We treat circuit panels and plastic parts before bonding and coating, and now send them out for plasma cleaning and etching. We want a floor-standing batch plasma system of our own design, for our plants and for sale.

1. Work: panels up to 450 x 450 mm and loose parts up to 60 mm high, laid flat without carriers. At least 1 m² of panels a batch.
2. Loading: work goes in from the front, between 850 and 1450 mm above the floor.
3. Plasma: at least 1 kW at 13.56 MHz, adjustable.
4. Temperature: all work in a batch within 10 K at 1 kW. Our chiller gives deionised water at 20 to 80 °C, 4 litres a minute, 3 bar, through 3/8 inch tube.
5. Gas: five supplies at 1 bar gauge on 1/4 inch tube, including oxygen and tetrafluoromethane. Any two at once, each metered up to 150 sccm.
6. Vacuum: our pump stands behind the machine and has a KF40 port. Reach 100 mTorr within 5 minutes, empty. Pressure rise when isolated: under 2 mTorr a minute.
7. If air or power fails, the pump must be shut off from the work space.
8. Supplies: 120/208 V three-phase, 30 A socket, at most 24 A on any line, including the pump's 12 A at 208 V. Compressed air at 5.5 to 6.9 bar.
9. Size: rolls through a doorway 1050 mm wide and 2100 mm high. At most 1100 mm deep when shut, without hose and cord, and 650 kg dry, without the pump.
10. Safety: opening the loading door, or any cover over live high-frequency metal, must stop the plasma power.
11. Cost: 40 machines a year, works cost under 40,000 dollars each, and no more than 5,000 dollars of product tooling in all.

The maker is a sheet-metal and machining shop with vacuum experience. It has no press tools, and sheets too large for its tumbler are deburred by hand.

The designer's answer:

**What the batch and the doorway decide**

Five panels of 450 mm square make 1.01 m²; four make only 0.81. Laid side by side, two by three, they need a table 1350 mm long, which exceeds the permitted depth. Standing them on edge needs carriers, and loose parts would fall. So the work lies on five levels, one above another.

Each level is a plate 508 mm square. Six plates, 12.7 mm thick and 76.2 mm apart, enclose five gaps. The chamber around them is 673 wide, 603 deep and 533 mm high inside: 216 litres.

The chamber's box is 723 mm wide outside. A 432 mm generator standing level beside it would make 1155 mm, too wide for the doorway. The generator therefore stands on the cabinet floor, with the controls above it and the chamber above both. This puts the loading surfaces 949 to 1305 mm above the floor.

**A box that bears the atmosphere**

Air presses on the door with 40 kN (703 x 563 mm at 0.101 N/mm²). No wall is larger than the 673 x 603 mm ceiling. At 25 mm thick in aluminium, and treated as merely supported at its edges, it bends 0.7 mm (0.005 x pressure x 603⁴ / plate stiffness).

Stainless steel of equal stiffness would be 17.7 mm thick. Chamber and door would then weigh about 190 kg more, which takes the machine to some 730 kg against the 650 allowed. Aluminium 6061-T6 wins, and it tolerates both oxygen and fluorine plasma bare.

A block that encloses the box weighs 715 kg, and 584 kg of it would become chips. A casting needs patterns that the tooling allowance won't carry. So the box is welded from milled plates: floor, ceiling, two sides, back and front flange. Except at the flange, they stand in 3 mm rebates, which locate them and carry the air load. The welds run continuously inside, so that no crevice opens into the vacuum, and are stitched outside. The plates' seal faces and the threads that place the door are cut after welding, when the metal has finished moving.

**A door that seats itself**

The door is 32 mm plate with a 7 mm FKM cord in a 5.5 mm deep dovetail. Vented, the cord holds the door 1.5 mm off the flange; under vacuum the door must travel that distance squarely. Plain hinges would hold one edge back, so their bronze bushes have slots with 1.3 mm of float. The latch merely holds the door on its seal; the atmosphere does the squeezing. A relief valve opens at 20 mbar, so venting can't load the latch by more than about 400 N.

**Power to alternate plates**

The first, third and fifth plates are live and the others earthed, so plasma burns in all five gaps. The load changes with gas and pressure, so a fixed matching circuit won't do. Two bought variable capacitors, turned by stepper motors, a fixed one and a copper coil do the matching.

Where the matcher stands matters. At 1200 W a 50 ohm cable carries 4.9 A (√(1200/50)). Beyond the matcher, with a load estimated at down to 0.6 ohms, the current is 45 A (√(1200/0.6)). The matcher therefore sits on the chamber's ceiling, directly over the feedthrough, and only the cable makes the long way up from the generator. Inside, a bus 120 mm wide runs 3 mm from the wall, too close for plasma to burn behind it. Thin folded straps join it to the plates and give as they grow.

**Water inside live plates**

Pipes clamped under the plates would use up working height and make poor contact in vacuum. Instead each plate is gun-drilled, with two 7 mm headers and four 6.5 mm passages. Its plugs and stems are welded in, so no liquid joint other than a weld lies in vacuum. Plain deionised water would corrode this mix of aluminium, brass and steel, so the buyer must be asked to add a non-ionic inhibitor.

In series, all 4 litres a minute would pass twelve 6.5 mm stems in turn at 2 m/s. In parallel the speed is 0.33 m/s, so the plates are fed in parallel. Twelve PFA tubes separate the plates from the two manifolds.

The twelve stems must find twelve holes in a welded wall. Their PTFE bushes float 1.25 mm each way, and find their places on the stems before the rings over them are screwed down.

Water near electrics needs a catch. A tray under the manifolds drains into a sump under the water valves, where a float shuts off the supply.

**Gas and the pump line**

Five gases and two free choices make ten solenoids. They stand on one drilled aluminium block, which replaces a thicket of tees. Two 200 sccm controllers follow, then a mixing block and two lances, each with a 0.5 mm jet for every gap.

The isolation valve opens by air and shuts by a spring. On a 50 mm piston with a 10 mm rod, 5.5 bar gives 1040 N. Spring and bellows need 710 N when open, and the spring keeps 313 N when shut, against about 140 N of atmosphere under the poppet. A welded bellows keeps the sliding stem out of the vacuum.

**Frame and skins for forty a year**

The frame is mostly sawn 50 x 50 x 3 mm steel tube, welded. The skins are 1.5 mm steel, laser-cut, brushed by hand, folded where they need flanges, and powder-coated. None of these needs a press tool. Front and rear panels wrap the posts with 1.5 mm of play, which shims take up, because a welded frame is never exact.

Generator, capacitors, flow controllers, solenoid valves, gauges, switchgear and castors are bought. A 140 mm fan takes out the generator's heat: 200 m³ an hour carry 1 kW at 15 K.

**Order of assembly**

Weld and coat the frame; fit castors and feet. Slide the finished chamber in from the front and bolt it down. Fit feedthrough, rails, bus and lances, then the plates, then their bushes and seals from behind. Add gas tray, manifolds, isolation valve, gauges and matcher. Generator, control plate and service panel follow, then front panels and chamber door. Stem guards go on once the water circuit has held pressure. Rear panels, hose, sides and roof close the machine.

**Check against the brief**

1. Work: met. 1.29 m² of plate takes five panels. The gap is 76 mm, and 64 mm under the supports at the plates' edges.
2. Loading height: met, 949 to 1305 mm.
3. Plasma: the generator and circuit are chosen for 1200 W, and the controller sets the power. The matching range is an estimate, to be tested. So is the 2.8 kV peak on the tune capacitor: should it pass the rated 3 kV, a stronger one must go in.
4. Temperature: missed. The water warms 3.6 K at 1 kW, but the split between plates isn't trimmed, so the 10 K has yet to be tested, and only one plate has its own cut-out. Any other plate could block, overheat unnoticed and burn whoever unloads it. So each plate's return must get a flow switch at the manifold that stops the plasma. Its setting, below a plate's share of 0.67 litres a minute, has to be tested. A switch 60 mm long, like the one on the return manifold, leaves 50 of the PFA tube's 110 mm, and that insulation has to be tested too. Six leads must also find a way out of the stem guard and into the interlock circuit, which has an input for only one flow switch; and six switches cost money and room.
5. Gas: two at once are met by layout. Each inlet reaches both 200 sccm controllers. But if these are scaled for nitrogen, they pass only 84 sccm of tetrafluoromethane (0.42 x 200), so both must be ordered for 150 sccm of it.
6. Vacuum: the hose ends in a KF40 flange for the pump, so the connection is met; pump-down and pressure rise are to be tested. The open poppet still covers nearly half of the valve's outlet; if pump-down takes over 5 minutes, the valve must get a longer stroke.
7. Shut-off: met by calculation, 313 N against 140 N. The pilot valve is normally closed, so it vents the cylinder when its coil is off; one of the opposite kind would hold the pump line open when power fails.
8. Supplies: met. The busiest line carries 20 A of the 24 allowed (√(11² + 12² + 11 x 12) for generator and pump), and the valve opens at 5.5 bar.
9. Size: met, at 920 mm wide over the screws, 1876 mm high and about 965 mm deep from breaker toggle to latch grip. Mass is estimated at 544 kg, to be weighed. On its castors the machine tips at an estimated 14 degrees, so it must be rolled on level floors. A sill that stops the wheels can throw it forwards, and the front levelling feet reach too little beyond the wheels to catch it. So a label on the upper rear panel, at the eye level of whoever pushes, demands a ramp over every sill, and a tilt test on the first machine must confirm the 14 degrees before release.
10. Safety: the loading door has a two-channel switch, and both stem guards and the matcher cover have switches. The function is to be tested. With water at 80 °C every plate burns bare hands; the door needs a warning label, which isn't in the model yet.
11. Cost: not costed; machine and tooling must be priced before release. Welded plate, folded sheet and bought units serve it, with no patterns and no press tools for the sheet metal. The bellows has pressed diaphragms, so it must come from a specialist who has the tools.

One fault and one trade-off remain. The lowest plate is live and its underside has no shield, so some power burns below it. It must get an earthed shield, and the matching be worked out anew with it. And a plate comes out only after guards and manifolds are off.

I have yet to draw the six flow switches, the lowest plate's shield and the door's warning label, so the model below lacks them. I won't release the machine without them.

design.py (build123d, millimetres) builds the pieces and their assembly, and ends with product, the parts list, where each made piece names the folder of its shop programs. Its other words: bodies: what moves as one, the first standing still; joins: how the copies of a body hold; joints: a tree, each at 0 in the pose drawn; stops: copies that meet at the end of a range; springs: their two ends; order: each copy with the way it comes from, and how far; show: about six seconds of the product at work; carries: the load of its use; yearly: how many are made in a year; spec: the ratings, loads, sizes and flows of such a product; drives: what moves each axis; tools: tool points with their payload; harnesses: wires and cables with their ends, holds and runs, cut to length. Part 1 of 7:

FILE: design.py
"""Floor-standing batch plasma cleaner and etcher, 1200 W at 13.56 MHz.

The rear skin lies in y = 0; the operator stands at +y.
"""
import math

from build123d import *


X, Y, Z = Vector(1, 0, 0), Vector(0, 1, 0), Vector(0, 0, 1)
ORIGIN = (0, 0, 0)
BOTH = (-1, 1)

# ---- Standards
PITCH = {3: 0.5, 4: 0.7, 5: 0.8, 6: 1, 8: 1.25, 10: 1.5, 12: 1.75, 16: 2}
CLEAR = {3: 3.4, 4: 4.5, 5: 5.5, 6: 6.6, 8: 9}
WIDE = {5: 7.5, 6: 7.5, 10: 12}  # clearance holes that meet a weldment
SINK = {4: 8, 5: 10, 6: 11, 8: 15}
CLINCH_HOLE = 5.4  # for a self-clinching nut M4
PORT_8, PORT_8_PITCH, PORT_8_CORE = 9.7, 0.907, 8.6  # ISO 7-1 Rp 1/8
PORT_4, PORT_4_PITCH, PORT_4_CORE = 13.15, 1.337, 11.5  # ISO 7-1 Rp 1/4
KF = {16: (30, 17.2, 20, 16), 40: (55, 41.2, 44.5, 38)}  # ISO 2861: outside, recess, tube, bore
KF_RIM, KF_RECESS, KF_WEB, KF_TAPER = 3, 2.5, 3.9, 15
DIN_W, DIN_H = 35, 7.5  # EN 60715 top-hat rail
RACK_X, RACK_Z, RACK_OPENING = 232.5, (38, 95), 452  # EIA-310 19 inch rack, 3U

# ---- Cabinet
WIDTH, DEPTH, HEIGHT = 914, 813, 1778
SKIRT = 95
TOP = SKIRT + HEIGHT
SKIN, SKIN_BEND, SEAM = 1.5, 1, 2
REAR_SEAMS = (555, 860)
FRONT_SEAMS = (810, 1520)
WRAP, LIP = 44.5, 19  # side flanges round the posts, and returns at the seams
HOSE_Z, HOSE_HOLE = 1165, 63.5
AIR_ENTRY, AIR_HOLE, AIR_TUBE_X = (90, 1588), 17.5, 3.4
WATER_X, WATER_IN_Z, WATER_OUT_Z = 120, 784, 684
UNION_Y = 15  # the inner face of the brass bulkheads, which take stainless connectors
GAS_X, GAS_Z, GAS_STEP, GASES = 248, 733, 25, 5
GAS_INLETS = [(GAS_X + (k - 2) * GAS_STEP, GAS_Z + (GAS_STEP if k % 2 else -GAS_STEP)) for k in range(GASES)]
BREAKER, BREAKER_SCREW, POLE, BREAKER_POST = (-309, 760), 35, 18, 50
SOCKET, SOCKET_SCREW = (-226, 756), 41.7  # NEMA single receptacle
CORD_ENTRY, CORD_D, CORD_THREAD = (SOCKET[0], 630), 19, 33.2  # 1 inch knock-out
CORD_WAY = [(-228, -90, 603), (-221, -125, 505), (-213, -150, 384), (-201, -178, 264), (-178, -225, 113), (-158, -285, 45)]
PLUG_AT, PLUG_WAY = (-125, -365), (-Y).rotate(Axis.Z, 5)  # on the floor
ENTRY_TERMINALS = (-49, -60)  # neutral and earth, beside the breaker
MAINS_SHIELD, MAINS_SHIELD_AT, SHIELD_STUD, SHIELD_POST = (220, 86), (-288, 738), 100, 60
WARNING_LABEL, DATA_LABEL, RAMP_LABEL, TAG_RISE = (-359, 632), (421, 1849), (-250, 1500), 18
VENT_SLOT, VENT_PITCH = (80, 6), (100, 14)
ACCESS_W, ACCESS_H, ACCESS_Z, ACCESS_GAP = 840, 620, 460, 3  # service door opening
BUTT_X, BUTT_Z, BUTT_STUD, BUTT_LEAF = (ACCESS_W - ACCESS_GAP) / 2, 220, 12.5, 6
CAM_LOCK_X, KEEPER_Y, ACCESS_SWITCH = -355, 781, (-386, 520)
SCREEN, SCREEN_STUD = (0, 1695), (140, 105)
STOP_BUTTON, POWER_BUTTON = (-320, 1640), (-320, 1740)

# ---- Frame
TUBE, TUBE_WALL, TUBE_R, UPRIGHT = 50, 3, 6, 40
SKIN_PLAY, SHIM_D = 1.5, 14  # between each post and the flanges of the front and rear panels; shims take it up
FRAME_X, FRAME_INSET = WIDTH / 2 - SKIN - SKIN_PLAY, 20
FRAME_Z0, FRAME_Z1 = SKIRT + SKIN, TOP - SKIN
POST_X, INNER_X = FRAME_X - TUBE / 2, FRAME_X - TUBE
POST_Y = (FRAME_INSET + TUBE / 2, DEPTH - FRAME_INSET - TUBE / 2)
POST_Z0, POST_Z1 = FRAME_Z0 + TUBE, FRAME_Z1 - TUBE
LONG_RAIL, SIDE_RAIL = 2 * FRAME_X - 4, POST_Y[1] - POST_Y[0] - TUBE
SCREW_ROW = 12  # two rows of panel screws, either side of a post's middle
PANEL_SCREWS = {"lower rear": (190, 510), "service": (600, 770), "upper rear": (930, 1420, 1790),
                "lower front": (190, 510, 770), "fascia": (930, 1420), "control": (1570, 1790),
                "side": (190, 600, 930, 1420, 1790)}
PANEL_LEVELS = sorted({z for row in PANEL_SCREWS.values() for z in row})
ROOF_SCREWS = (-380, 0, 380)
FOOT_HOLE, WELD_VENT = 18, 6
REAR_RAIL_Z = 875  # leaves the feeder 49 to bend in over the breaker's terminals
BOSS_D, BOSS_TAP = 20, 26  # welded through the cross rails, so that the chamber's bolts don't crush them
ANGLE, ANGLE_L, STRIP_W, STRIP_T, STRIP_H = 40, 420, 25, 6, 140  # the generator's rails and rack strips
ANGLE_OPENING, RACK_EDGE = RACK_OPENING + 4, RACK_X - RACK_OPENING / 2  # between the rails' legs, with room for the welding; from a strip's holes to its inner edge
PLATE = 3  # floor pan, trays and control plate
PAN_Z = POST_Z0 + PLATE
UPRIGHT_X, UPRIGHT_Y, UPRIGHT_L = INNER_X - UPRIGHT / 2, (180, 540), 700
FOOT_X, FOOT_PAD, FOOT_DISC = 403, (62, 24), (68, 14)
CORNER_T, CASTOR_HOLES = 15, (60, 42)
CASTOR_AT = ((70, 114), (100, 18))  # rear and front, inward from the foot; on its wheels it tips at 14 degrees
CASTOR_H, CASTOR_TRAIL, WHEEL_D, WHEEL_W = 80, 28, 63, 32
FAN_Y, FAN_SIZE, FAN_HOLES, FAN_T, FAN_SLOT, FAN_SLOTS = 190, 140, 124.5, 38, (112, 8), (11, 11)  # slots: pitch, number
HOOD_W, HOOD_H, HOOD_Y, HOOD_FOOT, HOOD_SCREW, HOOD_HOLE = 190, 130, (100, 294), 22, (107, 70), 14  # 200 cubic metres an hour carry 1 kW out at 15 K
GENERATOR_W, GENERATOR_D, GENERATOR_H, GENERATOR_Y = 432, 450, 133, 745

# ---- Chamber
ROOM_W, ROOM_D, ROOM_H, WALL = 673, 603, 533, 25  # the atmosphere bends the ceiling 0.5; the mouth's corners bear 36 MPa
CHAMBER_Z, FACE_Y = HOSE_Z, 820
BACK_Y = FACE_Y - ROOM_D
REAR_Y = BACK_Y - WALL
BOX_X, BOX_Z, BOX_L = ROOM_W / 2 + WALL, ROOM_H / 2 + WALL, ROOM_D - WALL
REBATE, WELD_BEVEL, LEAD_IN = 3, 6, 0.8  # the plates stand in rebates, which locate them and bear the atmosphere
SIDE_Z = ROOM_H / 2 + REBATE
VENT_BORE = 1.6  # through each screw that shuts a blind hole in vacuum
DECK, CEILING = CHAMBER_Z - BOX_Z, CHAMBER_Z + BOX_Z
FLANGE_W, FLANGE_H, FLANGE_R, OPENING_R, FLANGE_BEVEL = 840, 633, 6, 10, 0.5
LUG_X, LUG_Y, LUG_T, LUG_W = 384, (240, POST_Y[1]), 20, 40
LIFT_X, LIFT_Y, CHAMBER_EARTH_Y = 310, (250, 750), 641
PORT_AT, STUB_L = ((100, 420), (190, 420), (280, 420), (235, 320)), 30  # vent valve, gauge, vacuum switch, relief valve
STUB_COLLAR, WELD_RELIEF = (26, 3), (24, 34, 3)  # relief: inside, outside, depth
LANCE_X, LANCE_Y, LANCE_L, LANCE_D, LANCE_BORE, LANCE_THREAD, JET = 295, 725, 490, 10, 5, (-10, 8), 0.5  # choked jets share the gas within 2% from gap to gap
LANCE_SEAT, LANCE_TAP, STEADY_Z, STEADY_BAR, STEADY_END, STEADY_TAP = 12, 10, 160, (30, 15), 10, 12
BAFFLE, BAFFLE_SCREW, BAFFLE_HOLE, BAFFLE_PITCH = (260, 400, 2), (90, 170), 8, 25

# ---- Door
DOOR_W, DOOR_H, DOOR_T, DOOR_R, DOOR_BEVEL = 733, 593, 32, 20, 2  # 40 kN of atmosphere bend it 0.4; the window's rim bears 26 MPa
DOOR_Y = FACE_Y + DOOR_T
SEAL_PATH, SEAL_CORD, SEAL_ENTRY, DOVETAIL = (703, 563, 25), 7, 13, (6.2, 5.5, 60)  # dovetail: mouth, depth, flank angle
WINDOW_D, GLASS_D, GLASS_T, CUSHION_T, SHIELD_T, MESH_T = 100, 127, 12, 1.5, 3, 0.5
WINDOW_SEAT = GLASS_T + CUSHION_T + SHIELD_T + MESH_T
WINDOW_RING, WINDOW_CIRCLE, WINDOW_SEAL = (165, 8), 146, (108, 3.5)
HINGE_X, HINGE_Z, HINGE_EYE, HINGE_PIN, DOOR_SWING = 395, 200, 15, 12, 110
DOOR_LIFT = SEAL_CORD - DOVETAIL[1]  # the door is drawn under vacuum; vented, its seal lifts it so far
HINGE_FLOAT = DOOR_LIFT - 0.2  # keeps the hinge side on its seal, so that the pump can draw the door in
HINGE_Y = DOOR_Y + HINGE_EYE
ARM_L, ARM_T, ARM_H, ARM_SCREWS = 160, 20, 50, (55, 100, 145)
BUSH_D, BUSH_PRESS, BUSH_COLLAR, EAR_T, BRACKET_SCREW = 18, 0.06, 2, 16, 53
EAR_Z = ARM_H / 2 + BUSH_COLLAR
LATCH_X, LEVER_L, LEVER_W, LEVER_T, TONGUE, LATCH_SHIM = -335, 130, 24, 10, 59, 2
KEEPER_X, KEEPER_SCREW, KEEPER_RELIEF, LATCH_STOP, STOP_PIN, STOP_PIN_HOLE = -408, 26, 8, 45, 8, 7.98
PIVOT_D, PIVOT_L, PIVOT_HOLE, WAVE_GAP = 10, 16, 10.1, 0.9
PIVOT_SEAT = PIVOT_L - LATCH_SHIM - LEVER_T - WAVE_GAP
STOP_PIN_Z, STOP_PIN_SEAT, GRIP_L, GRIP_SEAT = (LEVER_W + STOP_PIN) / 2, 12, 65, 31
BRACKET_W, BRACKET_H, PIN_NECK = 44, 130, (10, 6)  # neck: diameter, width
KEEPER_SPAN, KEEPER_L, KEEPER_SLOT, KEEPER_RAMP = (-10, 32), 76, 21, (28, 4)  # ramp: length, rise
ARM_SINK, BRACKET_SINK, KEEPER_SINK = 9, 10, 8
HANDLE_Z, HANDLE_SPAN, HANDLE_H, HANDLE_SEAT = 160, 132, 46, 11
DOOR_SWITCH_X, DOOR_SWITCH_Z, SWITCH_HOLES, SWITCH_LEAD_HOLE = -396, -200, 22, 14
MAGNET_BRACKET, MAGNET_SCREW_Y = (46, 26, 40), 14  # it holds the magnet 3 before the switch's face

# ---- Electrodes
SHELF, SHELF_T, SHELF_R, SHELF_GAP, SHELVES, SHELF_Y = 508, 12.7, 10, 76.2, 6, 541
SHELF_PITCH = SHELF_T + SHELF_GAP
LEVELS = [(k - (SHELVES - 1) / 2) * SHELF_PITCH for k in range(SHELVES)]
STEM_X, HEADER, PASSAGE, PASSAGE_Y, PLUG, STEM_SOCKET = 180, 7, 6.5, (-210, -70, 70, 210), (8, 8), (8, 5)
NIPPLE_D, NIPPLE_L, STEM_BEVEL = 12, 12, 3  # milled from the plate; the stem's bevel leaves a groove 2 deep all round for the weld
SHELF_LEAD, SHELF_LEAD_L, SHELF_LEAD_W, PLUG_BEVEL = 4, 12, 45, 1.5  # ramps under the rear corners, which ride onto the standoffs
SUPPORT_Y = (SHELF_Y - 90, SHELF_Y + 150)  # less than half a plate apart, so that it can't tip as it slides in
RAIL_T, RAIL_W, RAIL_L = 25, 30, 510
RAIL_SCREW, RAIL_SINK, RAIL_VENT = 2 * SHELF_PITCH, (25, 5.2), (4, 1)
STANDOFF_D, STANDOFF_HEAD, STANDOFF_NOSE, STANDOFF_PLAY = 20, (24, 5), (12, 12), 1
FEED_D, FEED_THREAD, FEED_COLLAR, FEED_HOLE, FEED_NOSE, FEED_T, FEED_CIRCLE = 14, 12, 20, 24, 28, 18, 50
FEED_FLANGE, FEED_RING = (40, 6), (60, 9)  # the bush's flange, and the ring over it
FEED_PLAY, FEED_FLOAT, FLANGE_PLAY = 0.5, 1.25, 0.2  # stem in the bush, behind the pilot and endways; bush in the wall; its flange under the ring
STEM_PILOT, GLAND_MOUTH = (FEED_D + 0.1, 10), (21.4, 2)  # bore, length: the pilot holds the squeeze at 21 to 24%, and the mouth is wider than the ring
FEED_SEAL, STEM_SEAL, STEM_GLAND, GLAND_WASHER = (28, 3), (FEED_D, 3.5), (19.4, 6.5), (24, 4)
FEED_GROOVE_DEPTH = 2.2  # squeezes the wall's ring by 20 to 27% over the flange's play
STEM_FLATS, STEM_FLATS_Z = 10, FEED_T + 11  # a spanner holds them while the nut is tightened to 5 N m, with locking compound
SPACER, RF_X = 20, -295
BUS_T, BUS_W, DARK_SPACE = 6, 120, 3  # so near the wall no plasma burns, and the bus has 0.4 ohms from plate to plate
BUS_SCREW, BUS_HOLE, BUS_BUSH = 40, 10.5, (20, 10)  # bush: flange, neck
SHELF_STRAP_T, SHELF_STRAP_DROP, SHELF_STRAP_H, STRAP_TAP = 0.8, 16, 22, 12
CONDUCTOR_TOP, CONDUCTOR_TAP = 34, 16

# ---- Coolant
WATER_TUBE, WATER_WALL, WATER_BEND, WATER_Y = 9.53, 0.9, 24, 125  # 3/8 inch tube
WATER_SOCKET, WATER_THREAD, ELBOW_REACH = 11, 17, 15  # M17 x 1; reach: from a port to the axis of its elbow connector's tube
COLLET_D, COLLET_L, COLLET_AT = 11, 9, 20
MANIFOLD_X, MANIFOLD_IN, MANIFOLD_OUT, MANIFOLD_T, MANIFOLD_L = 330, 18, 27, 30, 520
MANIFOLD_BORE, MANIFOLD_SCREW, MANIFOLD_SINK, PROBE_Z = 10, 17, 6.5, -236
FLOW_SWITCH_L, WATER_VALVE_L = 60, 50  # the solenoid valve and the check valve stand in the bulkheads, and shut off every tube joint
PIPE_Y, PIPE_TOP = UNION_Y + WATER_VALVE_L + ELBOW_REACH, 1545  # both manifolds are piped at the top, where the air leaves with the water
RETURN_X, RETURN_JOG = 96, (728, 772)  # the return pipe steps aside between these heights, clear of the supply
THERMOSTAT_STEM, THERMOSTAT_ARM = 2, (56, 210)  # the outlet of the lowest earthed plate; arm: length, angle
INSULATOR_WALL, INSULATOR_L = 1.59, MANIFOLD_X - MANIFOLD_IN - STEM_X - 2 * WATER_SOCKET
MANIFOLD_GAP = REAR_Y - WATER_Y - MANIFOLD_T / 2
GUARD_X, GUARD_FOOT, GUARD_Z, GUARD_SCREW = 147, 134, 258, 319
GUARD_LAP, GUARD_HOLE = 5, (26, 160)  # hole: from the wall, from the middle
COVER_SWITCH, COVER_SWITCH_HOLES, PLUNGER, GUARD_SWITCH_X = (30, 18, 16), 20, 6, 165
DRIP_L, DRIP_W, DRIP_RIM, DRIP_BACK, DRIP_INSET, DRIP_HOLE = 750, 120, 20, 36, 3, 8
DRIP_Y, DRIP_Z, DRIP_SCREW = FRAME_INSET + TUBE + SPACER, PAN_Z + UPRIGHT_L, 200  # on the rear uprights; it reaches 18 under the chamber
SUMP_L, SUMP_W, SUMP_H, SUMP_Z, SUMP_STUD, SUMP_SCREW_H = 160, 140, 70, 590, 55, 57
LEAK_X, LEAK_HOLES, LEAK_CASE = -52, 18, (30, 16, 26)
DRAIN_D, DRAIN_DROP, DRAIN_HOSE, TRAY_DRAIN_AT = 16, 30, 21, (110, 115)
DRAIN_AT, DRAIN_RISE = (150, 112), 45  # the float lifts at 0.2 litres, and the sump holds the circuit's 0.8 before it overflows

# ---- Isolation valve and pump line; heights from the hose's axis
VALVE_W, VALVE_D, VALVE_Z0, VALVE_Z1 = 100, 76, -90, 42
VALVE_Y = REAR_Y - VALVE_D / 2
VALVE_BORE, SEAT_BORE, SEAT_Z, INLET_Z, STROKE = 54, 36, -23, -55, 25
VALVE_BOLT, TIE_SCREW = (41, 25), 30
PORT_SEAL, BONNET_SEAL, POPPET_SEAL, ROD_SEAL, PISTON_SEAL = (46, 3.5), (58, 2.5), (39, 3), (10, 2), (45, 3)
POPPET_D, POPPET_T, ROD_D, BONNET_D, BONNET_T, SPIGOT, WELD_LIP = 50, 10, 10, 68, 6, 3, 2
POPPET_GROOVE = (35.6, 39.8, 45)  # half dovetail: the retainer's root and lip, the outer wall; its mouth is 87% of the cord
LIP_T, LIP_ROOT = 0.5, 28  # the bellows' end diaphragms are welded rim to rim on undercut lips
RETAINER_T, GUIDE_D, GUIDE_L, GUIDE_Z, BREATHER = 5, 14, 16, -26, 3
PISTON_D, PISTON_T, CYLINDER_FLOOR, CAP_T = 50, 14, 20, 8
PISTON_GROOVE, GUIDE_RING, GUIDE_RING_T = (2, 6), (8, 12), 1.5
AIR_PORT_Z, AIR_RISER_X, ROD_GLAND = 13, 18, (13.3, 2.6)
CYLINDER_H = CYLINDER_FLOOR + 1 + PISTON_T + STROKE
PISTON_Z = VALVE_Z1 + CYLINDER_FLOOR + 1
ROD_L, ROD_THREAD, ROD_RELIEF, POPPET_TAP = PISTON_Z - SEAT_Z, 14, 2.5, 7
SPRING_D, SPRING_WIRE, SPRING_COILS, SPRING_FITTED, SPRING_FREE = 41, 5, 9, 93, 117  # 310 N shut, 640 N open: 275 to 560 MPa, 41% of the wire's strength
BELLOWS = (32, 20, VALVE_Z1 - SPIGOT - WELD_LIP - SEAT_Z - POPPET_T)  # outside, inside, fitted length
OUTLET_L, ADAPTER_NECK, ADAPTER_BARB, ADAPTER_BORE, BARBS, BARB_PITCH = 22, 12, 36, 33, 3, 6
BARB_D, BARB_H = 39.3, 1  # stretches the hose's bore by 3 %
OUTLET_Y = REAR_Y - VALVE_D - OUTLET_L

# ---- Vacuum hose, 1 1/2 inch bore
HOSE_D, HOSE_BORE, HOSE_RIB, HOSE_CUFF, HOSE_SQUEEZE = 48, 38.1, 10, 20, 0.4
HOSE_Y = OUTLET_Y - KF_WEB - ADAPTER_NECK
HOSE_WAY = [(0, 0, HOSE_Z), (-58, -125, 1113), (-162, -200, 971), (-262, -215, 734), (-293, -190, 470), (-266, -160, 276), (-216, -138, 162)]
HOSE_END, HOSE_END_DIP = Vector(-100, -125, 58), 35
HOSE_END_WAY = X.rotate(Axis.Y, HOSE_END_DIP)

# ---- Gas
GAS_TUBE, GAS_WALL, GAS_BEND = 6.35, 0.9, 14.3  # 1/4 inch tube
GAS_SOCKET, GAS_THREAD = 10, 11.1  # 7/16-20
BLOCK_W, BLOCK_H, GAS_BORE, CROSS_BORE, RISER = 180, 38, 4, 3.5, 2.5
INLET_H, GALLERY_H, CHANNEL_X = 24, 12.7, 70
TRAY_Z = GAS_Z - INLET_H
TRAY_X, TRAY_Y, TRAY_SCREW_Z = (145, INNER_X - UPRIGHT), (150, 556), 675
SELECTOR_Y, SELECTOR_D, SELECTOR_ROWS = 160, 90, (26, 64)
SOLENOID_PORTS, SOLENOID_SCREW = 9, (7.5, 14.5)
MFC_Y, MFC_L, MFC_FOOT, MFC_FLOAT = 347, 124, (18, 69), 3  # MFC foot; its slots take up the inlet connector's make-up
MIXER_Y, MIXER_W, MIXER_D, MIXER_ROW, MIXER_OUT_H = 484, 120, 50, 20, 22  # its inlets face the front, so that the loops pull out of both their fittings at once
MIXER_IN, LOOP_Y = 28, 535
MIXER_OUT = LANCE_X - GAS_X
BLOCK_SCREW, FEED_PIPE_Z = 38, 812
AIR_X, AIR_Y, AIR_W, AIR_H = 230, 215, 130, 190
AIR_FEET = [(side * 45, 25) for side in BOTH]
REGULATOR, PILOT = (30, AIR_ENTRY[1] - CEILING), (-35, 70)  # on the air bracket

# ---- Matcher; sizes from the RF feedthrough on the chamber's top
MATCHER = Vector(RF_X, SHELF_Y, CEILING)
MATCH_X, MATCH_Y, MATCH_H, MATCH_BASE = (-50, 350), (-270, 150), 150, 10
MATCH_BOLTS = [(x, y) for x in (-35, 335) for y in (-150, -25)]
COVER_SCREWS_Y, COVER_SCREW_Z = (-220, -60, 100), 6
WALL_SCREWS_X, WALL_FOOT, PARTITION_Y = (-25, 202, 325), 18, 45
WALL_RIM, RIM_SCREW, RIM_SCREWS_X, RIM_SCREW_Z = 22, 13, (0, 100, 200, 300), 60  # rims that bond both walls to the cover
COVER_SWITCH_Y = -195
TUNE_X, LOAD_X, CAP_Y, CAP_L, CAP_AXIS, CAP_POST, CAP_FOOT_T = 140, 265, -60, 150, 55, 43, 8
CAP_FEET = [(x, y) for x in (-30, 30) for y in (12, -CAP_L - 12)]
ROTOR_Z = MATCH_BASE + CAP_AXIS
STRAP_Z, STRAP_T, STRAP_W = ROTOR_Z + CAP_POST, 2, 20
COIL_D, COIL_TUBE, COIL_TURNS, COIL_X, COIL_Z = 58, (8, 1), 3, 22, 60  # 0.35 uH, in series with 0.27 of straps, tune capacitor and bus; the capacitor bears 2.8 kV peak at most
COUPLING_Y, COUPLING_L, COUPLING_D, COUPLING_SCREWS = -45, 82, 22, (7, 71)
MOTOR_HOLES, SENSOR_DROP, SENSOR_HOLES = 31, 28, 18  # NEMA 17
DETECTOR, DETECTOR_HOLES = (202, STRAP_Z - 24), 36
MATCH_FAN, MATCH_FAN_SIZE, MATCH_FAN_HOLES, MATCH_FAN_T = (35, 85), 80, 71.5, 25
LOAD_LUG, STRAP_EDGE = (60, -115), 8  # the load capacitor's two stator lugs, from its front bearing; from the detector's post to the input strap's edge
PAD_AT, PAD_D, PAD_L = (LOAD_X + LOAD_LUG[0], CAP_Y - CAP_L), 30, 48  # with it and the strays the shunt is 580 to 2100 pF, which matches loads of 7.8 to 0.6 ohms
SHUNT_Z = MATCH_BASE + PAD_L
LEAD_HOLE, LEAD_HOLE_D, SMALL_HOLE = (DETECTOR[0], 30), 16, 9.5
MATCH_BOARD, MATCH_BOARD_AT, MATCH_PLUG = (130, 64), (35, 113), (44, 27.4)  # plug: the peg of its header

# ---- Control plate
PANEL_Y, PANEL_W, PANEL_Z = UPRIGHT_Y[1] + UPRIGHT / 2, 800, (335, 800)
PANEL_SCREWS_Z = (370, 570, 770)
DIN_AT, DIN_L, DIN_SCREWS, DEVICE_GAP, TERMINAL_H = ((-110, 668), (83, 472)), 420, (-200, 0, 200), 10, 20
SIDE_PLUG, SIDE_PLUG_H, END_CLAMP = (5, 24, 8), 35, (6, 48, 28)  # each analogue module plugs into the case beside it
DUCT_W, DUCT_H, DUCT_L, DUCT_Z, DUCT_SCREW = 40, 80, 640, (375, 570, 765), 280
RISER_X, RISER_L, RISER_SCREW, DUCT_SLOT, DUCT_PITCH = 343, 430, 160, 13, 25
BOARD, BOARD_AT, BOARD_T, BOARD_LIFT, BOARD_EDGE = (160, 100), (215, DIN_AT[0][1]), 1.6, 10, 5
EARTH_BAR, EARTH_BAR_SCREW, EARTH_WAYS = (-215, 450), 52, range(-35, 36, 10)
MAINS_Y, SIGNAL_Y = 582, 604  # the two harnesses' depths in the ducts
FEEDER_Z, FEEDER_L, LACING_L = 790, UPRIGHT_Y[1] - UPRIGHT_Y[0] + 20, POST_Z1 - DECK
TIE_MOUNT, STUD_L, STUD_COLLAR, RING_T, TOOTHED_T = (28, 5), 16, 1, 0.8, 0.7

# ---- The boards' plugs: nets from pin 1 on
ROTORS, PHASES = ("tune", "load"), ("A1", "A2", "B1", "B2")
GAS_VALVES = [*[f"GAS_{channel}{k + 1}" for channel in "AB" for k in range(GASES)], "GAS_ON"]
CHANNELS = ["RF_ON", "PILOT", "VENT", *GAS_VALVES, "GENERATOR", "PUMP"]
# Before the first interlock switch, and after each
CHAIN = ["+24V_SAFE", "DRY_OK", "DOOR_OK", "ACCESS_OK", "GUARD1_OK", "GUARD2_OK", "COVER_OK", "FLOW_OK", "COOL_OK", "VACUUM_OK"]
COMMANDS, REPORTS = [f"DO_{channel}" for channel in CHANNELS], [*CHAIN[:4], *CHAIN[5:], "MATCHED"]
INTERFACE_PLUGS = {
    "J1": ["GND", "+24V", "+24V_COILS", CHAIN[0]],
    "J2": COMMANDS[1::2] + COMMANDS[::2],
    "J3": REPORTS,
    "J4": ["GND"] * (len(GAS_VALVES) + 1) + [*GAS_VALVES, "+24V_DRY"],
    "J5": ["GND", "GND", "MATCHED", CHAIN[-2], "GND", "GND", "+24V_SCREEN", "+24V_MATCH", "DO_RF_ON", CHAIN[-1], "PILOT", "VENT"],
    "J6": [CHAIN[0], *CHAIN[2:-2], CHAIN[1], *CHAIN[3:-1]],
    "J7": ["GND", "GND", *CHAIN[:2], "GENERATOR", "PUMP", "+24V_DOOR", CHAIN[2]],
    "J8": ["RF_LOCK_A", "GND", "RF_ON_A", "RF_LOCK_B", "+24V_FAN", "RF_ON_B"]}
INTERFACE_PLUG_X, INTERFACE_PLUG_Y = ({"J1": 55, "J2": 21, "J3": -60}, {"J4": 25, "J5": -18, "J6": -59, "J7": 60, "J8": -38}), 38  # lower edge, upper edge
MATCH_PLUGS = {
    "J1": ["+24V_MATCH", "GND", "DO_RF_ON", "MATCHED"],
    **{f"J{k}": [f"{rotor.upper()}_{phase}" for phase in PHASES] for k, rotor in enumerate(ROTORS, 2)},
    **{f"J{k}": ["+5V", f"{rotor.upper()}_LIMIT", "GND"] for k, rotor in enumerate(ROTORS, 4)},
    "J6": ["PHASE", "GND", "MAGNITUDE"],
    "J7": ["+24V_MOTOR", "GND"]}
MATCH_PLUG_AT = {"J2": (58, 9), "J3": (58, -13), **{f"J{k}": (x, -26) for k, x in enumerate((-11, 11, -24, -44), 4)}}


# ---- Features that many pieces share

def at(point, z=Z, x=None):
    """The place at a point whose z axis runs along z."""
    z = Vector(z)
    x = x if x is not None else Y if abs(z.X) > 0.999 else -X if z.Y > 0.999 else X
    return Plane(origin=point, x_dir=x, z_dir=z).location


def block(a, b, mode=Mode.ADD):
    """A box between two opposite corners."""
    a, b = Vector(a), Vector(b)
    with Locations((a + b) / 2):
        Box(*(abs(size) for size in b - a), mode=mode)


def boss(d, places, way, length, mode=Mode.ADD):
    with Locations(*[at(place, way) for place in places]):
        Cylinder(d / 2, length, align=(Align.CENTER, Align.CENTER, Align.MIN), mode=mode)


def drill(d, places, way, depth):
    boss(d, places, way, depth, Mode.SUBTRACT)


def tap(d, places, way, depth):
    """Blind tapped holes; the core drill goes three pitches further."""
    drill(d, places, way, depth)
    drill(round(d - PITCH[d], 1), places, way, depth + 3 * PITCH[d])


def counterbore(d, places, way, through, sunk):
    drill(CLEAR[d], places, way, through)
    drill(SINK[d], places, way, sunk)


def lead_in(d, places, way, wide=LEAD_IN, angle=90):
    """A cone at the mouth of a bore."""
    with Locations(*[at(place, way) for place in places]):
        Cone(d / 2 + wide, d / 2, wide / math.tan(math.radians(angle / 2)), align=(Align.CENTER, Align.CENTER, Align.MIN), mode=Mode.SUBTRACT)


def prism(outline, plane, length, mode=Mode.ADD):
    """A polygon on a plane, extruded along its normal."""
    with BuildSketch(plane) as section:
        with BuildLine():
            Polyline(*outline, close=True)
        make_face()
    extrude(section.sketch, length, dir=plane.z_dir, mode=mode)


def turned(profile, mode=Mode.ADD):
    """A profile of (diameter, z), revolved about z."""
    with BuildSketch(Plane.XZ) as section:
        with BuildLine():
            Polyline(*[(d / 2, z) for d, z in profile], close=True)
        make_face()
    revolve(section.sketch, Axis.Z, mode=mode)


def hexagon(flats, z0, z1, plane=Plane.XY, mode=Mode.ADD):
    with BuildSketch(plane.offset(z0)) as section:
        RegularPolygon(flats / 2, 6, major_radius=False)
    extrude(section.sketch, z1 - z0, mode=mode)


def groove_depth(ring):
    """A face seal is squeezed by 23%."""
    return round(0.77 * ring[1], 1)


def ring_groove(inside, outside, depth, place, way):
    with BuildSketch(Plane(at(place, way))) as section:
        Circle(outside / 2)
        Circle(inside / 2, mode=Mode.SUBTRACT)
    extrude(section.sketch, depth, mode=Mode.SUBTRACT)


def groove_of(ring):
    """Inside, outside and depth of a face seal's groove; the atmosphere presses the ring on the inner wall."""
    bore, cord = ring
    return bore, round(bore + 2 * round(1.35 * cord, 1), 1), groove_depth(ring)


def face_groove(ring, place, way):
    ring_groove(*groove_of(ring), place, way)


def vents(plane, columns, rows, depth):
    with BuildSketch(plane) as slots:
        with GridLocations(*VENT_PITCH, columns, rows):
            SlotOverall(*VENT_SLOT)
    extrude(slots.sketch, depth, both=True, mode=Mode.SUBTRACT)


def flange(start, end, out, up, height, t, r):
    """A bend and its leg. start to end is the tangent line on the outer face, which runs toward out; the leg rises toward up."""
    start, end, outer = Vector(start), Vector(end), r + t
    with BuildSketch(Plane(origin=start, x_dir=out, z_dir=out.cross(up))) as section:
        with BuildLine():
            CenterArc((0, outer), outer, -90, 90)
            Polyline((outer, outer), (outer, height), (r, height), (r, outer))
            CenterArc((0, outer), r, -90, 90)
            Line((0, t), (0, 0))
        make_face()
    extrude(section.sketch, (end - start).length, dir=(end - start).normalized())


def folded(u, span_u, v, span_v, up, legs, t=SKIN, r=SKIN_BEND, base=ORIGIN):
    """A sheet with outside sizes span_u and span_v, and legs toward up at (low u, high u, low v, high v)."""
    base = Vector(base)
    u0, u1, v0, v1 = (edge + inward * (r + t) * bool(leg) for edge, inward, leg in zip((*span_u, *span_v), (1, -1, 1, -1), legs))
    a, b, c, d = (base + u * p + v * q for p, q in ((u0, v0), (u1, v0), (u1, v1), (u0, v1)))
    block(a, c + up * t)
    for leg, (start, end, out) in zip(legs, ((a, d, -u), (b, c, u), (a, b, -v), (d, c, v))):
        if leg:
            flange(start, end, out, up, leg, t, r)


def box_tube(size, plane, length):
    with BuildSketch(plane) as section:
        RectangleRounded(size, size, TUBE_R)
        RectangleRounded(size - 2 * TUBE_WALL, size - 2 * TUBE_WALL, TUBE_R - TUBE_WALL, mode=Mode.SUBTRACT)
    extrude(section.sketch, length)


def bent_tube(corners, d, wall, radius):
    with BuildPart() as tube:
        with BuildLine() as path:
            FilletPolyline(*corners, radius=radius)
        with BuildSketch(Plane(at(corners[0], (Vector(corners[1]) - Vector(corners[0])).normalized()))):
            Circle(d / 2)
            Circle(d / 2 - wall, mode=Mode.SUBTRACT)
        sweep(path=path.wire())
    return tube.part


def bolt_circle(d, count, start=90):
    return [(d / 2 * math.cos(a), d / 2 * math.sin(a)) for a in (math.radians(start + 360 * k / count) for k in range(count))]


def corners_of(u, v):
    return [(i * u, j * v) for i in BOTH for j in BOTH]


def board_holes(size):
    return [(i * (size[0] / 2 - BOARD_EDGE), j * (size[1] / 2 - BOARD_EDGE)) for i in (-1, 0, 1) for j in BOTH]


def kf_flange(size, bore=None):
    """ISO 2861 flange as a turned profile: its face in z = 0, from the bore round to the tube."""
    outside, recess, tube, usual_bore = KF[size]
    back = KF_RIM + (outside - tube) / 2 * math.tan(math.radians(KF_TAPER))
    return [(bore or usual_bore, -KF_RECESS), (recess, -KF_RECESS), (recess, 0), (outside, 0), (outside, -KF_RIM), (tube, -back)]


# ---- Standard parts

def make_cap_screw(d, length, vented=False):
    """ISO 4762."""
    head, key = {3: (5.5, 2.5), 4: (7, 3), 5: (8.5, 4), 6: (10, 5), 8: (13, 6), 10: (16, 8)}[d]
    with BuildPart() as screw:
        turned([(0, -length), (d - 1, -length), (d, 0.5 - length), (d, 0), (head, 0), (head, 0.9 * d), (head - 0.2 * d, d), (0, d)])
        hexagon(key, 0.45 * d, d, mode=Mode.SUBTRACT)
        if vented:
            drill(VENT_BORE, [(0, 0, d)], -Z, d + length)
    return screw.part


def make_button_screw(d, length):
    """ISO 7380."""
    head, high, key = {3: (5.7, 1.65, 2), 4: (7.6, 2.2, 2.5), 5: (9.5, 2.75, 3), 6: (10.5, 3.3, 4)}[d]
    with BuildPart() as screw:
        turned([(0, -length), (d - 1, -length), (d, 0.5 - length), (d, 0), (head, 0), (head, 0.2 * high), (0.78 * head, 0.7 * high), (1.3 * key, high), (0, high)])
        hexagon(key, 0.3 * high, high, mode=Mode.SUBTRACT)
    return screw.part


def make_flange_screw(d, length):
    """ISO 7380-2."""
    rim, thick, high, key = {4: (9.4, 0.8, 2.2, 2.5), 5: (11.8, 1, 2.75, 3), 6: (13.6, 1.2, 3.3, 4)}[d]
    with BuildPart() as screw:
        turned([(0, -length), (d - 1, -length), (d, 0.5 - length), (d, 0), (rim, 0), (rim, thick), (0.75 * rim, thick), (1.5 * key, high), (0, high)])
        hexagon(key, 0.3 * high, high, mode=Mode.SUBTRACT)
    return screw.part


def make_pan_screw(d, length):
    """ISO 7045."""
    head, high = {3: (5.6, 2.4), 4: (8, 3.1), 5: (9.5, 3.7)}[d]
    with BuildPart() as screw:
        turned([(0, -length), (d - 1, -length), (d, 0.5 - length), (d, 0), (head, 0), (head, 0.45 * high), (0.6 * head, high), (0, high)])
        for u, v in ((0.5 * d, 0.1 * d), (0.1 * d, 0.5 * d)):
            block((-u, -v, high / 2), (u, v, high), Mode.SUBTRACT)
    return screw.part


def make_set_screw(d, length):
    """ISO 4026."""
    with BuildPart() as screw:
        turned([(0, -length), (d - 1, -length), (d, 0.5 - length), (d, 0), (0, 0)])
        hexagon(d / 2, -0.4 * length, 0, mode=Mode.SUBTRACT)
    return screw.part


def make_nut(d, flats, high):
    with BuildPart() as nut:
        hexagon(flats, 0, high)
        bevel = min(0.07 * flats, 0.3 * high)
        turned([(d, 0), (0.96 * flats, 0), (1.2 * flats, bevel), (1.2 * flats, high - bevel), (0.96 * flats, high), (d, high)], Mode.INTERSECT)
    return nut.part


def make_lock_nut(d, flats, high, overall):
    """ISO 10511."""
    with BuildPart() as nut:
        add(make_nut(d, flats, high))
        turned([(d, high), (0.94 * flats, high), (0.8 * flats, overall), (d, overall)])
    return nut.part


def make_clinch_nut():
    with BuildPart() as nut:
        turned([(4, -0.9), (CLINCH_HOLE, -0.9), (CLINCH_HOLE, 0), (7.9, 0), (7.9, 2), (4, 2)])
    return nut.part


def make_ring(bore, outside, high):
    """Washers, sleeves and straight tube; a pin has no bore."""
    with BuildPart() as ring:
        turned([(bore, 0), (outside, 0), (outside, high), (bore, high)])
    return ring.part


def make_o_ring(bore, cord):
    with BuildPart() as ring:
        Torus((bore + cord) / 2, cord / 2)
    return ring.part


def d_sub(pins, mouth, out):
    """The flange and shell of a socket on a wall that faces along y (IEC 60807)."""
    wide, shell = {9: (31, 17), 25: (53, 39)}[pins]
    with Locations(at(mouth, out)):
        Box(shell, 8.4, 6, align=(Align.CENTER, Align.CENTER, Align.MAX))
        with Locations((0, 0, -5.5)):
            Box(wide, 12.5, 1)


def make_snap_bushing(hole, bore, rim, sheet, proud):
    """The rim stands on z = 0; a barb catches behind the sheet."""
    with BuildPart() as bushing:
        turned([(bore, proud), (rim - proud, proud), (rim, proud / 2), (rim, 0), (hole, 0), (hole, -sheet), (hole + 1, -sheet), (hole - 0.6, -sheet - 3), (bore, -sheet - 3)])
    return bushing.part


# ---- Frame

def make_post():
    with BuildPart() as post:
        box_tube(TUBE, Plane.XY, POST_Z1 - POST_Z0)
        drill(5, [(TUBE / 2, side * SCREW_ROW, z - POST_Z0) for side in BOTH for z in PANEL_LEVELS], -X, TUBE_WALL)
    return post.part


def make_base_rail():
    with BuildPart() as rail:
        box_tube(TUBE, Plane.YZ.offset(-LONG_RAIL / 2), LONG_RAIL)
        drill(FOOT_HOLE, [(side * FOOT_X, 0, -TUBE / 2) for side in BOTH], Z, TUBE_WALL)  # the feet's studs rise into the tube
    return rail.part


def make_top_rail():
    with BuildPart() as rail:
        box_tube(TUBE, Plane.YZ.offset(-LONG_RAIL / 2), LONG_RAIL)
        drill(5, [(x, 0, TUBE / 2) for x in ROOF_SCREWS], -Z, TUBE_WALL)
    return rail.part


def make_side_rail():
    with BuildPart() as rail:
        box_tube(TUBE, Plane.XZ.offset(-SIDE_RAIL / 2), SIDE_RAIL)
        drill(WELD_VENT, [(0, 0, -TUBE / 2)], Z, TUBE_WALL)
    return rail.part


def make_cross_rail():
    with BuildPart() as rail:
        box_tube(TUBE, Plane.YZ.offset(-INNER_X), 2 * INNER_X)
        drill(BOSS_D, [(side * LUG_X, 0, TUBE / 2) for side in BOTH], -Z, TUBE)  # for the bosses under the chamber; weld vents in the other rails
        drill(6, [(side * DRIP_SCREW, TUBE / 2, 0) for side in BOTH], -Y, TUBE_WALL)  # the rearmost carries the drip tray
    return rail.part


def make_rail_boss():
    with BuildPart() as rail_boss:
        boss(BOSS_D, [ORIGIN], -Z, TUBE)
        tap(10, [ORIGIN], -Z, BOSS_TAP)
    return rail_boss.part


def make_upright():
    with BuildPart() as upright:
        box_tube(UPRIGHT, Plane.XY, UPRIGHT_L)
        drill(6, [(0, UPRIGHT / 2, z - PAN_Z) for z in PANEL_SCREWS_Z], -Y, TUBE_WALL)
        drill(6, [(-UPRIGHT / 2, 0, TRAY_SCREW_Z - PAN_Z)], X, TUBE_WALL)
    return upright.part


def make_floor_pan():
    fan = (0, FAN_Y - DEPTH / 2)
    with BuildPart() as pan:
        with BuildSketch():
            Rectangle(2 * POST_X, POST_Y[1] - POST_Y[0])
            with GridLocations(2 * POST_X, POST_Y[1] - POST_Y[0], 2, 2):
                RectangleRounded(TUBE + 12, TUBE + 12, 3, mode=Mode.SUBTRACT)
            with Locations(fan):
                with GridLocations(FAN_HOLES, FAN_HOLES, 2, 2):
                    Circle(2, mode=Mode.SUBTRACT)
                with GridLocations(0, FAN_SLOTS[0], 1, FAN_SLOTS[1]):  # finger guard of the exhaust fan
                    SlotOverall(*FAN_SLOT, mode=Mode.SUBTRACT)
                with Locations(*corners_of(*HOOD_SCREW)):
                    Circle(2, mode=Mode.SUBTRACT)
            with Locations((DRAIN_AT[0], DRAIN_AT[1] - DEPTH / 2)):
                Circle(DRAIN_HOSE / 2 + 1.5, mode=Mode.SUBTRACT)
        extrude(amount=PLATE)
    return pan.part


def corner_plate(castor):
    """Carries a levelling foot at its origin, and a castor."""
    with BuildPart() as plate:
        block((-30, -19, -CORNER_T / 2), (castor[0] + 45, castor[1] + 36, CORNER_T / 2))
        fillet(plate.edges().filter_by(Axis.Z), 8)
        drill(16, [(0, 0, CORNER_T / 2)], -Z, CORNER_T)
        drill(8, [(castor[0] + x / 2, castor[1] + y / 2, CORNER_T / 2) for x, y in corners_of(*CASTOR_HOLES)], -Z, CORNER_T)
    return plate.part


def make_corner_plate():
    return corner_plate(CASTOR_AT[0])


def make_front_corner_plate():
    return corner_plate(CASTOR_AT[1])


def make_generator_rail():
    with BuildPart() as rail:
        prism([(0, 0), (ANGLE, 0), (ANGLE, PLATE), (PLATE, PLATE), (PLATE, ANGLE), (0, ANGLE)], Plane.XZ.offset(-ANGLE_L / 2), ANGLE_L)
    return rail.part


def make_rack_strip():
    """About the line of its holes."""
    with BuildPart() as strip:
        block((-RACK_EDGE, -STRIP_T / 2, 0), (STRIP_W - RACK_EDGE, STRIP_T / 2, STRIP_H))
        drill(6, [(0, STRIP_T / 2, PLATE + z) for z in RACK_Z], -Y, STRIP_T)
    return strip.part


def make_door_keeper():
    """Takes the service door's cam and carries its switch; welded by its edge to a post."""
    with BuildPart() as keeper:
        block((0, -PLATE, -30), (36, 0, 90))
        drill(4, [(ACCESS_SWITCH[0] + INNER_X, 0, ACCESS_SWITCH[1] - ACCESS_Z + side * SWITCH_HOLES / 2) for side in BOTH], -Y, PLATE)
    return keeper.part


def make_lacing_bar():
    """The harness to the chamber's top is tied to it."""
    with BuildPart() as bar:
        block((-STRIP_T, -STRIP_W / 2, 0), (0, STRIP_W / 2, LACING_L))
    return bar.part


def make_feeder_bar():
    """Carries the mains feeder on one side, the gas harness on the other."""
    with BuildPart() as bar:
        block((-STRIP_T, -FEEDER_L / 2, -STRIP_W / 2), (0, FEEDER_L / 2, STRIP_W / 2))
    return bar.part


def make_earth_washer():
    """DIN 6797 A, pressed flat."""
    with BuildPart() as washer:
        with BuildSketch():
            Circle(11 / 2)
            Circle(6.4 / 2, mode=Mode.SUBTRACT)
            with PolarLocations(11 / 2, 8):
                Rectangle(2.2, 1.6, mode=Mode.SUBTRACT)
        extrude(amount=TOOTHED_T)
    return washer.part


def make_weld_stud(d, length, collar):
    """ISO 13918."""
    with BuildPart() as stud:
        turned([(0, 0), (collar, 0), (collar, STUD_COLLAR), (d, STUD_COLLAR), (d, length - 0.5), (d - 1, length), (0, length)])
    return stud.part


def make_tie_mount():
    """The bundle lies on it along x."""
    size, high = TIE_MOUNT
    with BuildPart() as mount:
        block((-size / 2, -size / 2, 0), (size / 2, size / 2, 2))
        block((-6, -4, 0), (6, 4, high))
        block((-3, -4, 2), (3, 4, high - 1.2), Mode.SUBTRACT)
    return mount.part

def make_foot():
    d, high = FOOT_DISC
    with BuildPart() as foot:
        turned([(0, 0), (d, 0), (d, high - 1), (24, high), (16, high), (16, 100), (0, 100)])
        fillet(foot.edges().filter_by(GeomType.CIRCLE).group_by(SortBy.RADIUS)[-1].sort_by(Axis.Z)[-1], 3)
        hexagon(19, high, high + 12)
    return foot.part


def make_foot_pad():
    d, high = FOOT_PAD
    with BuildPart() as pad:
        boss(d, [ORIGIN], Z, high)
        fillet(pad.edges().sort_by(Axis.Z)[0], 3)
    return pad.part


def make_castor_plate():
    with BuildPart() as plate:
        with BuildSketch():
            RectangleRounded(80, 62, 8)
            with GridLocations(*CASTOR_HOLES, 2, 2):
                Circle(CLEAR[8] / 2, mode=Mode.SUBTRACT)
        extrude(amount=-4)
        turned([(0, -4), (50, -4), (50, -9), (14, -9), (14, -15), (20, -15), (20, -17), (0, -17)])
    return plate.part


def make_castor_fork():
    axle = (CASTOR_TRAIL, WHEEL_D / 2 - CASTOR_H)
    leg = [(-16, -14), (16, -14), (axle[0] + 11, axle[1] + 4), (axle[0] + 8, axle[1] - 10), (axle[0] - 10, axle[1] - 10)]
    with BuildPart() as fork:
        turned([(14.1, -9), (52, -9), (52, -14.9), (14.1, -14.9)])
        for x in (-WHEEL_W / 2 - 4.2, WHEEL_W / 2 + 0.2):
            prism(leg, Plane.YZ.offset(x), 4)
        boss(10, [(-WHEEL_W / 2 - 7, *axle)], X, WHEEL_W + 14)
    return fork.part


def make_castor_wheel():
    half = WHEEL_W / 2
    with BuildPart() as wheel:
        turned([(10.1, -half), (WHEEL_D, -half), (WHEEL_D, half), (10.1, half)])
        fillet(wheel.edges().filter_by(GeomType.CIRCLE).group_by(SortBy.RADIUS)[-1], 8)
    return wheel.part


# ---- Skins. Each panel lies with its outer face in y = 0 (the side panel in x = 0) and its lower edge in z = 0; the service door is centred on z = 0, and the roof lies flat on it.

SPANS = {"lower rear": (SKIRT, REAR_SEAMS[0] - SEAM / 2), "service": (REAR_SEAMS[0] + SEAM / 2, REAR_SEAMS[1] - SEAM / 2),
         "upper rear": (REAR_SEAMS[1] + SEAM / 2, TOP), "lower front": (SKIRT, FRONT_SEAMS[0] - SEAM / 2),
         "fascia": (FRONT_SEAMS[0] + SEAM / 2, FRONT_SEAMS[1] - SEAM / 2), "control": (FRONT_SEAMS[1] + SEAM / 2, TOP)}


def wrap_panel(name, inward):
    """A pan whose side flanges are screwed to the posts. Gives the height of its lower edge."""
    z0, z1 = SPANS[name]
    folded(X, (-WIDTH / 2, WIDTH / 2), Z, (0, z1 - z0), inward, (WRAP, WRAP, LIP, LIP))
    drill(WIDE[5], [Vector(-WIDTH / 2, 0, z - z0) + inward * (POST_Y[0] - SCREW_ROW) for z in PANEL_SCREWS[name]], X, WIDTH)
    return z0


def make_lower_rear_panel():
    with BuildPart() as panel:
        wrap_panel("lower rear", Y)
    return panel.part


def make_service_panel():
    with BuildPart() as panel:
        z0 = wrap_panel("service", Y)
        with BuildSketch(Plane.XZ.shift_origin((0, 0, -z0))):
            with Locations(*GAS_INLETS):
                Circle(GAS_THREAD / 2 + 0.2)
            with Locations((WATER_X, WATER_IN_Z), (WATER_X, WATER_OUT_Z)):
                Circle(WATER_THREAD / 2 + 0.2)
            with Locations(BREAKER):
                Rectangle(3 * POLE + 1, 46)
                with GridLocations(2 * BREAKER_SCREW, 0, 2, 1):
                    Circle(CLEAR[5] / 2)
            with Locations(SOCKET):
                Circle(35.7 / 2)
                with GridLocations(0, 2 * SOCKET_SCREW, 1, 2):
                    Circle(CLEAR[4] / 2)
            with Locations(CORD_ENTRY):
                Circle(34 / 2)
        extrude(amount=-SKIN, mode=Mode.SUBTRACT)
    return panel.part


def make_upper_rear_panel():
    with BuildPart() as panel:
        z0 = wrap_panel("upper rear", Y)
        drill(HOSE_HOLE, [(0, 0, HOSE_Z - z0)], Y, SKIN)
        drill(AIR_HOLE, [(AIR_ENTRY[0], 0, AIR_ENTRY[1] - z0)], Y, SKIN)
    return panel.part


BUTT_STUDS_Z = [hinge * BUTT_Z + stud * BUTT_STUD for hinge in BOTH for stud in BOTH]


def make_lower_front_panel():
    with BuildPart() as panel:
        z0 = wrap_panel("lower front", -Y)
        with BuildSketch(Plane.XZ.shift_origin((0, 0, ACCESS_Z - z0))):
            RectangleRounded(ACCESS_W, ACCESS_H, 3)
            with Locations(*[(BUTT_X + BUTT_STUD, z) for z in BUTT_STUDS_Z]):
                Circle(CLEAR[5] / 2)
        extrude(amount=SKIN, mode=Mode.SUBTRACT)
    return panel.part


def make_fascia():
    with BuildPart() as panel:
        z0 = wrap_panel("fascia", -Y)
        with BuildSketch(Plane.XZ.shift_origin((0, 0, CHAMBER_Z - z0))):
            RectangleRounded(FLANGE_W + 2 * SEAM, FLANGE_H + 2 * SEAM, 8)
        extrude(amount=SKIN, mode=Mode.SUBTRACT)
    return panel.part


def make_control_panel():
    with BuildPart() as panel:
        z0 = wrap_panel("control", -Y)
        with BuildSketch(Plane.XZ.shift_origin((0, 0, -z0))):
            with Locations(SCREEN):
                Rectangle(260, 202)
                with Locations(*corners_of(*SCREEN_STUD)):
                    Circle(CLEAR[4] / 2)
            with Locations(STOP_BUTTON, POWER_BUTTON):
                Circle(22.5 / 2)  # IEC 60947-5-1 mounting hole
        extrude(amount=SKIN, mode=Mode.SUBTRACT)
    return panel.part


def make_side_panel():
    """It hangs by its lip on the top rail."""
    half = DEPTH / 2 - WRAP - 1
    screw_y = DEPTH / 2 - POST_Y[0] - SCREW_ROW
    with BuildPart() as panel:
        folded(Y, (-half, half), Z, (0, HEIGHT), -X, (0, 0, 0, LIP - SKIN_PLAY))
        drill(WIDE[5], [(0, side * screw_y, z - SKIRT) for side in BOTH for z in PANEL_SCREWS["side"]], -X, SKIN)
        vents(Plane.YZ.shift_origin((0, 0, HEIGHT - 250)), 4, 6, SKIN)
    return panel.part


def make_roof():
    with BuildPart() as roof:
        with BuildSketch():
            Rectangle(WIDTH - 2 * FRAME_INSET, DEPTH - 2 * FRAME_INSET)
            with GridLocations(0, DEPTH - FRAME_INSET - WRAP, 1, 2):  # ears that close the corners
                Rectangle(2 * FRAME_X - SEAM, WRAP - FRAME_INSET)
            with Locations(*[(x, y - DEPTH / 2) for x in ROOF_SCREWS for y in POST_Y]):
                Circle(WIDE[5] / 2, mode=Mode.SUBTRACT)
        extrude(amount=SKIN)
    return roof.part


def make_service_door():
    x, z = ACCESS_W / 2 - ACCESS_GAP, ACCESS_H / 2 - ACCESS_GAP
    with BuildPart() as door:
        folded(X, (-x, x), Z, (-z, z), -Y, [FRAME_INSET] * 4)
        vents(Plane.XZ.shift_origin((0, 0, -225)), 5, 8, SKIN)
        drill(CLEAR[5], [(BUTT_X - BUTT_STUD, 0, stud) for stud in BUTT_STUDS_Z], -Y, SKIN)
        drill(22.5, [(CAM_LOCK_X, 0, 0)], -Y, SKIN)
        drill(CLEAR[4], [(ACCESS_SWITCH[0], 0, ACCESS_SWITCH[1] - ACCESS_Z + side * SWITCH_HOLES / 2) for side in BOTH], -Y, SKIN)
    return door.part


def make_butt_leaf(side):
    """One leaf of a stud hinge whose pin is the z axis: 1 the fixed leaf with the pin, -1 the door's."""
    with BuildPart() as leaf:
        block((0, -BUTT_LEAF, -20), (side * 20, 0, 20))
        drill(2 * BUTT_LEAF + 0.4, [(0, 0, -20)], Z, 40)
        for z0, z1 in ((-20, -8), (8.1, 20)) if side > 0 else ((-8, 8),):
            boss(2 * BUTT_LEAF - 1, [(0, 0, z0)], Z, z1 - z0)
            block((0, 1 - BUTT_LEAF, z0), (side * 10, 0, z1))
        boss(5 if side > 0 else 5.1, [(0, 0, -20)], Z, 40, Mode.ADD if side > 0 else Mode.SUBTRACT)
        boss(5, [(side * BUTT_STUD, -BUTT_LEAF, z * BUTT_STUD) for z in BOTH], -Y, 10)
    return leaf.part


def make_cam_lock_housing():
    with BuildPart() as housing:
        turned([(12.1, 4), (26, 4), (28, 2), (28, 0), (22, 0), (22, -30), (12.1, -30)])
    return housing.part


LOCK_GRIP, LOCK_CAM_T = DEPTH - KEEPER_Y + PLATE, 4


def make_cam_lock():
    with BuildPart() as lock:
        turned([(0, 8), (22, 8), (22, 4), (12, 4), (12, -30.1), (18, -30.1), (18, -LOCK_GRIP), (0, -LOCK_GRIP)])
        ring_groove(5, 16, 3, (0, 0, 8), -Z)  # takes a double-bit key, DIN 43668
        block((-1, -7, 5), (1, 7, 8))
        block((-4, -4, -LOCK_GRIP - LOCK_CAM_T), (4, 4, -LOCK_GRIP))
        drill(6, [(0, 0, -LOCK_GRIP - LOCK_CAM_T)], Z, 12)
    return lock.part


def make_lock_cam():
    with BuildPart() as cam:
        with BuildSketch():
            with Locations((13, 0)):
                RectangleRounded(44, 18, 4)
            Rectangle(8.1, 8.1, mode=Mode.SUBTRACT)
        extrude(amount=LOCK_CAM_T)
        for side in BOTH:  # ramps that draw the door in
            prism([(side * 3, 0), (side * 9, 0), (side * 9, 1.5)], Plane.YZ.offset(12), 23, Mode.SUBTRACT)
    return cam.part


def make_air_bushing():
    """Its face is closed round the two tubes."""
    bore, proud = 14.5, 4
    with BuildPart() as bushing:
        add(make_snap_bushing(AIR_HOLE, bore, 22, SKIN, proud))
        boss(bore, [(0, 0, proud)], -Z, 1)
        drill(GAS_TUBE + 1, [(side * AIR_TUBE_X, 0, proud) for side in BOTH], -Z, 1)
    return bushing.part


def make_label(width, height):
    with BuildPart() as label:
        with BuildSketch():
            RectangleRounded(width, height, min(3, height / 8))
        extrude(amount=0.2)
    return label.part


# ---- Chamber. In floor, ceiling and sides y = 0 is the back wall's inner face.

# A wall along y, from its inner face outward: bevelled for the outer weld at the rear and for the inner weld at the flange
WALL_SECTION = [(-REBATE, 0), (BOX_L - REBATE, 0), (BOX_L, REBATE), (BOX_L, WALL), (WELD_BEVEL - REBATE, WALL), (-REBATE, WALL - WELD_BEVEL)]
